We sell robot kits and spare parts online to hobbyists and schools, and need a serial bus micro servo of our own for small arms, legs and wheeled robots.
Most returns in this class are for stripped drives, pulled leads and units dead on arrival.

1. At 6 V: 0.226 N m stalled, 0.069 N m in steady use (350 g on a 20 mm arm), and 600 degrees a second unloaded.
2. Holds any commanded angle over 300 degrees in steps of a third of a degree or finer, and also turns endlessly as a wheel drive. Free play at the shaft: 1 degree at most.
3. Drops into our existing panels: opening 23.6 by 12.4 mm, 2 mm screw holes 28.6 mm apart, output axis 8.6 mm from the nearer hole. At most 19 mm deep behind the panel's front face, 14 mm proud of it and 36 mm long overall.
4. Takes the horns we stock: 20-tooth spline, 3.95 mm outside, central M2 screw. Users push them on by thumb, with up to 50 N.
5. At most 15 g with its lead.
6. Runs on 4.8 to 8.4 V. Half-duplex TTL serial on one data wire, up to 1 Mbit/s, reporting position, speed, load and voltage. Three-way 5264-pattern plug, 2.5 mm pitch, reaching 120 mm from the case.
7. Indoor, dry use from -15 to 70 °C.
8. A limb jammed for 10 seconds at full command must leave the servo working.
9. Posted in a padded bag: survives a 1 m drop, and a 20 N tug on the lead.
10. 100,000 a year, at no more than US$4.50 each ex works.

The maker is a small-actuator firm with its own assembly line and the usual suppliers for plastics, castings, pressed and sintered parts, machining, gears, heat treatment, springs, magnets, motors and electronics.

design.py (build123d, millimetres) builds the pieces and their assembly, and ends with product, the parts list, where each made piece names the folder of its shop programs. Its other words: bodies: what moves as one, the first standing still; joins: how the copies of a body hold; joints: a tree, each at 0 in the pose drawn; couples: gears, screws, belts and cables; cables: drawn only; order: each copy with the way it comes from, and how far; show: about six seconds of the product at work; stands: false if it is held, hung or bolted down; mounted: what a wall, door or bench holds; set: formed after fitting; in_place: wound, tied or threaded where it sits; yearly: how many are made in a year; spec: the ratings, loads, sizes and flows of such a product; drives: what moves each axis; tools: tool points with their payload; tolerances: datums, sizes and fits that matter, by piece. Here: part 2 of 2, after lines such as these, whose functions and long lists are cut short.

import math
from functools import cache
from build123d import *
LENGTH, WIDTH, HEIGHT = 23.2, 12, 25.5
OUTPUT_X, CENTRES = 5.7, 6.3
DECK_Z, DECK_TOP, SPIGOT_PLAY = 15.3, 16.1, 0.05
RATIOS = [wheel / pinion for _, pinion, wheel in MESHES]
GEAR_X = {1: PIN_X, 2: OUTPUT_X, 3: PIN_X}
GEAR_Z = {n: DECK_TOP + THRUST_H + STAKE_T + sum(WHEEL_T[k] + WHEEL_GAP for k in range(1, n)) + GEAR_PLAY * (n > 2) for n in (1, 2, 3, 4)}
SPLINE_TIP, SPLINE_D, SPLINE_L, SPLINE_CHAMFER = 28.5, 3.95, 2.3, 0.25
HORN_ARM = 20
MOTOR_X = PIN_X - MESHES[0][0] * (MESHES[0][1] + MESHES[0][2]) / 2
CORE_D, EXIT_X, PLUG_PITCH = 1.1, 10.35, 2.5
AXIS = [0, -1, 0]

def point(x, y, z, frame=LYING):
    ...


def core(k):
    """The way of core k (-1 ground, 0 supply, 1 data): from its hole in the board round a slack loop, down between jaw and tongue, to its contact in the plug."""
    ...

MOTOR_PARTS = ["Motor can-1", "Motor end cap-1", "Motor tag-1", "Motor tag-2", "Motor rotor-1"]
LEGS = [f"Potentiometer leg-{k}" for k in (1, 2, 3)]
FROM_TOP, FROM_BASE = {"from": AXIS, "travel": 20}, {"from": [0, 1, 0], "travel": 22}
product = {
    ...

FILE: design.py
    "joints": [
        # Nothing stops the output: it turns on and on in motor mode, and is positioned over the middle 300 of the 330 degrees that the potentiometer reads.
        {"name": "output", "type": "hinge", "on": "case", "moves": "output", "at": point(OUTPUT_X, 0, HEIGHT), "axis": AXIS},
        # Gear 2 stands on the case but turns on the output's axle, and all teeth and axles are greased
        *[{"name": f"gear {n}", "type": "hinge", "on": "case", "moves": f"gear {n}", "at": point(GEAR_X[n], 0, GEAR_Z[n]), "axis": AXIS} for n in (3, 2, 1)],
        {"name": "rotor", "type": "hinge", "on": "case", "moves": "rotor", "at": point(MOTOR_X, 0, DECK_Z), "axis": AXIS},
    ],
    "couples": [
        {"follows": "gear 3", "drive": "output", "ratio": -RATIOS[3], "between": ["Pinion 3-1", "Output gear-1"]},
        {"follows": "gear 2", "drive": "gear 3", "ratio": -RATIOS[2], "between": ["Pinion 2-1", "Wheel 3-1"]},
        {"follows": "gear 1", "drive": "gear 2", "ratio": -RATIOS[1], "between": ["Pinion 1-1", "Wheel 2-1"]},
        {"follows": "rotor", "drive": "gear 1", "ratio": -RATIOS[0], "between": ["Motor pinion-1", "Wheel 1-1"]},
    ],
    # 1.1 mNm through 308 to 1, at 91% a mesh, is 0.23 N m; 37000 rpm would give 720 degrees a second, and the controller holds it to 600.
    "drives": [{"joint": "output", "by": ["Motor can-1", "Motor rotor-1"], "rated": 0.069, "peak": 0.226, "speed": 600, "brake": False}],
    # The rated load hangs on the user's horn, which is not drawn
    "tools": [{"on": "Output shaft-1", "at": point(OUTPUT_X + HORN_ARM, 0, SPLINE_TIP), "payload_kg": 0.35}],
    "stands": False, "mounted": ["Top case-1"],  # at work it is screwed down by its ears
    # Supply rail: 4.8 to 8.4 V (6 V nominal), 0.15 A running free, 1 A stalled, from the host through the plug and the two black cores to J1.
    # Logic rail: 3.3 V, 10 mA, from regulator U2, for controller U1 and the potentiometer.
    # Motor: the bridge Q1 to Q4 (5 A), which U1 pulses, through the two tags that are soldered into the board. Both low sides on brake it; no steady input shorts a leg.
    # Gates: R9 and R10 hold a low side off while its high side turns on, and U1 waits 25 microseconds after a high side's line falls before it raises the low side's.
    # Potentiometer: its three legs are soldered into the board; the wiper goes to U1's 12-bit converter, as does a divider on the supply. R6 marks the track's gap.
    # Overload: U1 reads the motor's current across shunt R5, holds it to 1.1 A on any supply, and cuts the drive to 20% after 2 s of stall.
    # Overheating: U1 lies beside the motor, reads its own temperature sensor, and opens the bridge above 80 C.
    # Watchdog: U1's own, on a separate clock, resets U1 if the program stops; resistors at the gates then hold all of Q1 to Q4 off until a new command.
    # U1's program is not written here
    # Bus: the white core, half duplex, through R1 to U1's serial port. There is no holding brake or stop button: torque-off opens the bridge.
    "cables": [{"d": CORE_D, "finish": finish, "through": core(k)} for k, finish in ((-1, "black plastic"), (0, "black plastic"), (1, "white plastic"))],
    "order": [
        # The train is stacked into the top case, which lies open side up, so that each gear finds its axle standing.
        {"put": ["Top case-1"]},
        {"put": ["Output bush-1"], **FROM_BASE},
        {"put": ["Gear pin-1"], **FROM_BASE},
        {"group": "spindle", "steps": [{"put": ["Output shaft-1"]}, {"put": ["Output axle-1"], **FROM_BASE}]},
        {"group": "output", "steps": [{"put": ["Output gear-1"]}, {"put": ["@spindle"], **FROM_TOP}]},
        {"put": ["@output"], **FROM_BASE},
        *[{"group": f"compound {n}", "steps": [{"put": [f"Wheel {n}-1"]}, {"put": [f"Pinion {n}-1"], **FROM_TOP}]} for n in (1, 2, 3)],
        {"put": ["@compound 3"], **FROM_BASE},
        {"put": ["Pin shim-1", "Output shim-1"], **FROM_BASE},
        {"put": ["@compound 2"], **FROM_BASE},
        {"put": ["@compound 1"], **FROM_BASE},
        {"put": ["Middle case-1"], **FROM_BASE},
        {"put": ["Potentiometer body-1", "Potentiometer shaft-1", *LEGS], **FROM_BASE},
        {"group": "motor", "steps": [{"put": MOTOR_PARTS}, {"put": ["Motor pinion-1"], **FROM_TOP}]},
        {"put": ["@motor"], **FROM_BASE},
        # The lead, which comes with its plug crimped on, is soldered to the board before the glue is run round it
        {"group": "board", "steps": [{"put": ["Control board-1"]}, {"put": ["Insulating pad-1"], **FROM_TOP}, {"put": ["Lead glue-1"], "in_place": "poured"}]},
        {"put": ["@board"], **FROM_BASE},
        {"put": ["Plug housing-1", "Plug contact-1", "Plug contact-2", "Plug contact-3"], "from": [0, 0, 1], "travel": 15},
        {"put": ["Bottom cover-1"], **FROM_BASE},
        {"put": [f"Case screw-{k}" for k in (1, 2, 3, 4)], **FROM_BASE},
        {"put": ["Label-1"], "from": [0, 0, 1], "travel": 10},
    ],
    "show": [
        {"move": {"output": 150}, "seconds": 1},
        {"move": {"output": -150}, "seconds": 1.6},
        {"move": {"output": 60}, "seconds": 1.1},
        {"move": {"output": 0}, "seconds": 0.6},
        {"move": {"output": 720}, "seconds": 2, "steady": True},
    ],
    "spec": {
        "grams": 13,  # an estimate for a servo of this size, with its lead
        "volts": 6, "watts": 6,
        "mates": [["Output shaft-1", "M2"], ["Top case-1", "holes 28.6"]],
        "loads": [{"joint": "output", "newton_metres": 0.226},  # stalled
                  {"on": "Output shaft-1", "newtons": 50, "way": [0, 1, 0], "at": point(OUTPUT_X, 0, SPLINE_TIP)}],  # a thumb pushing the horn on
    },
}
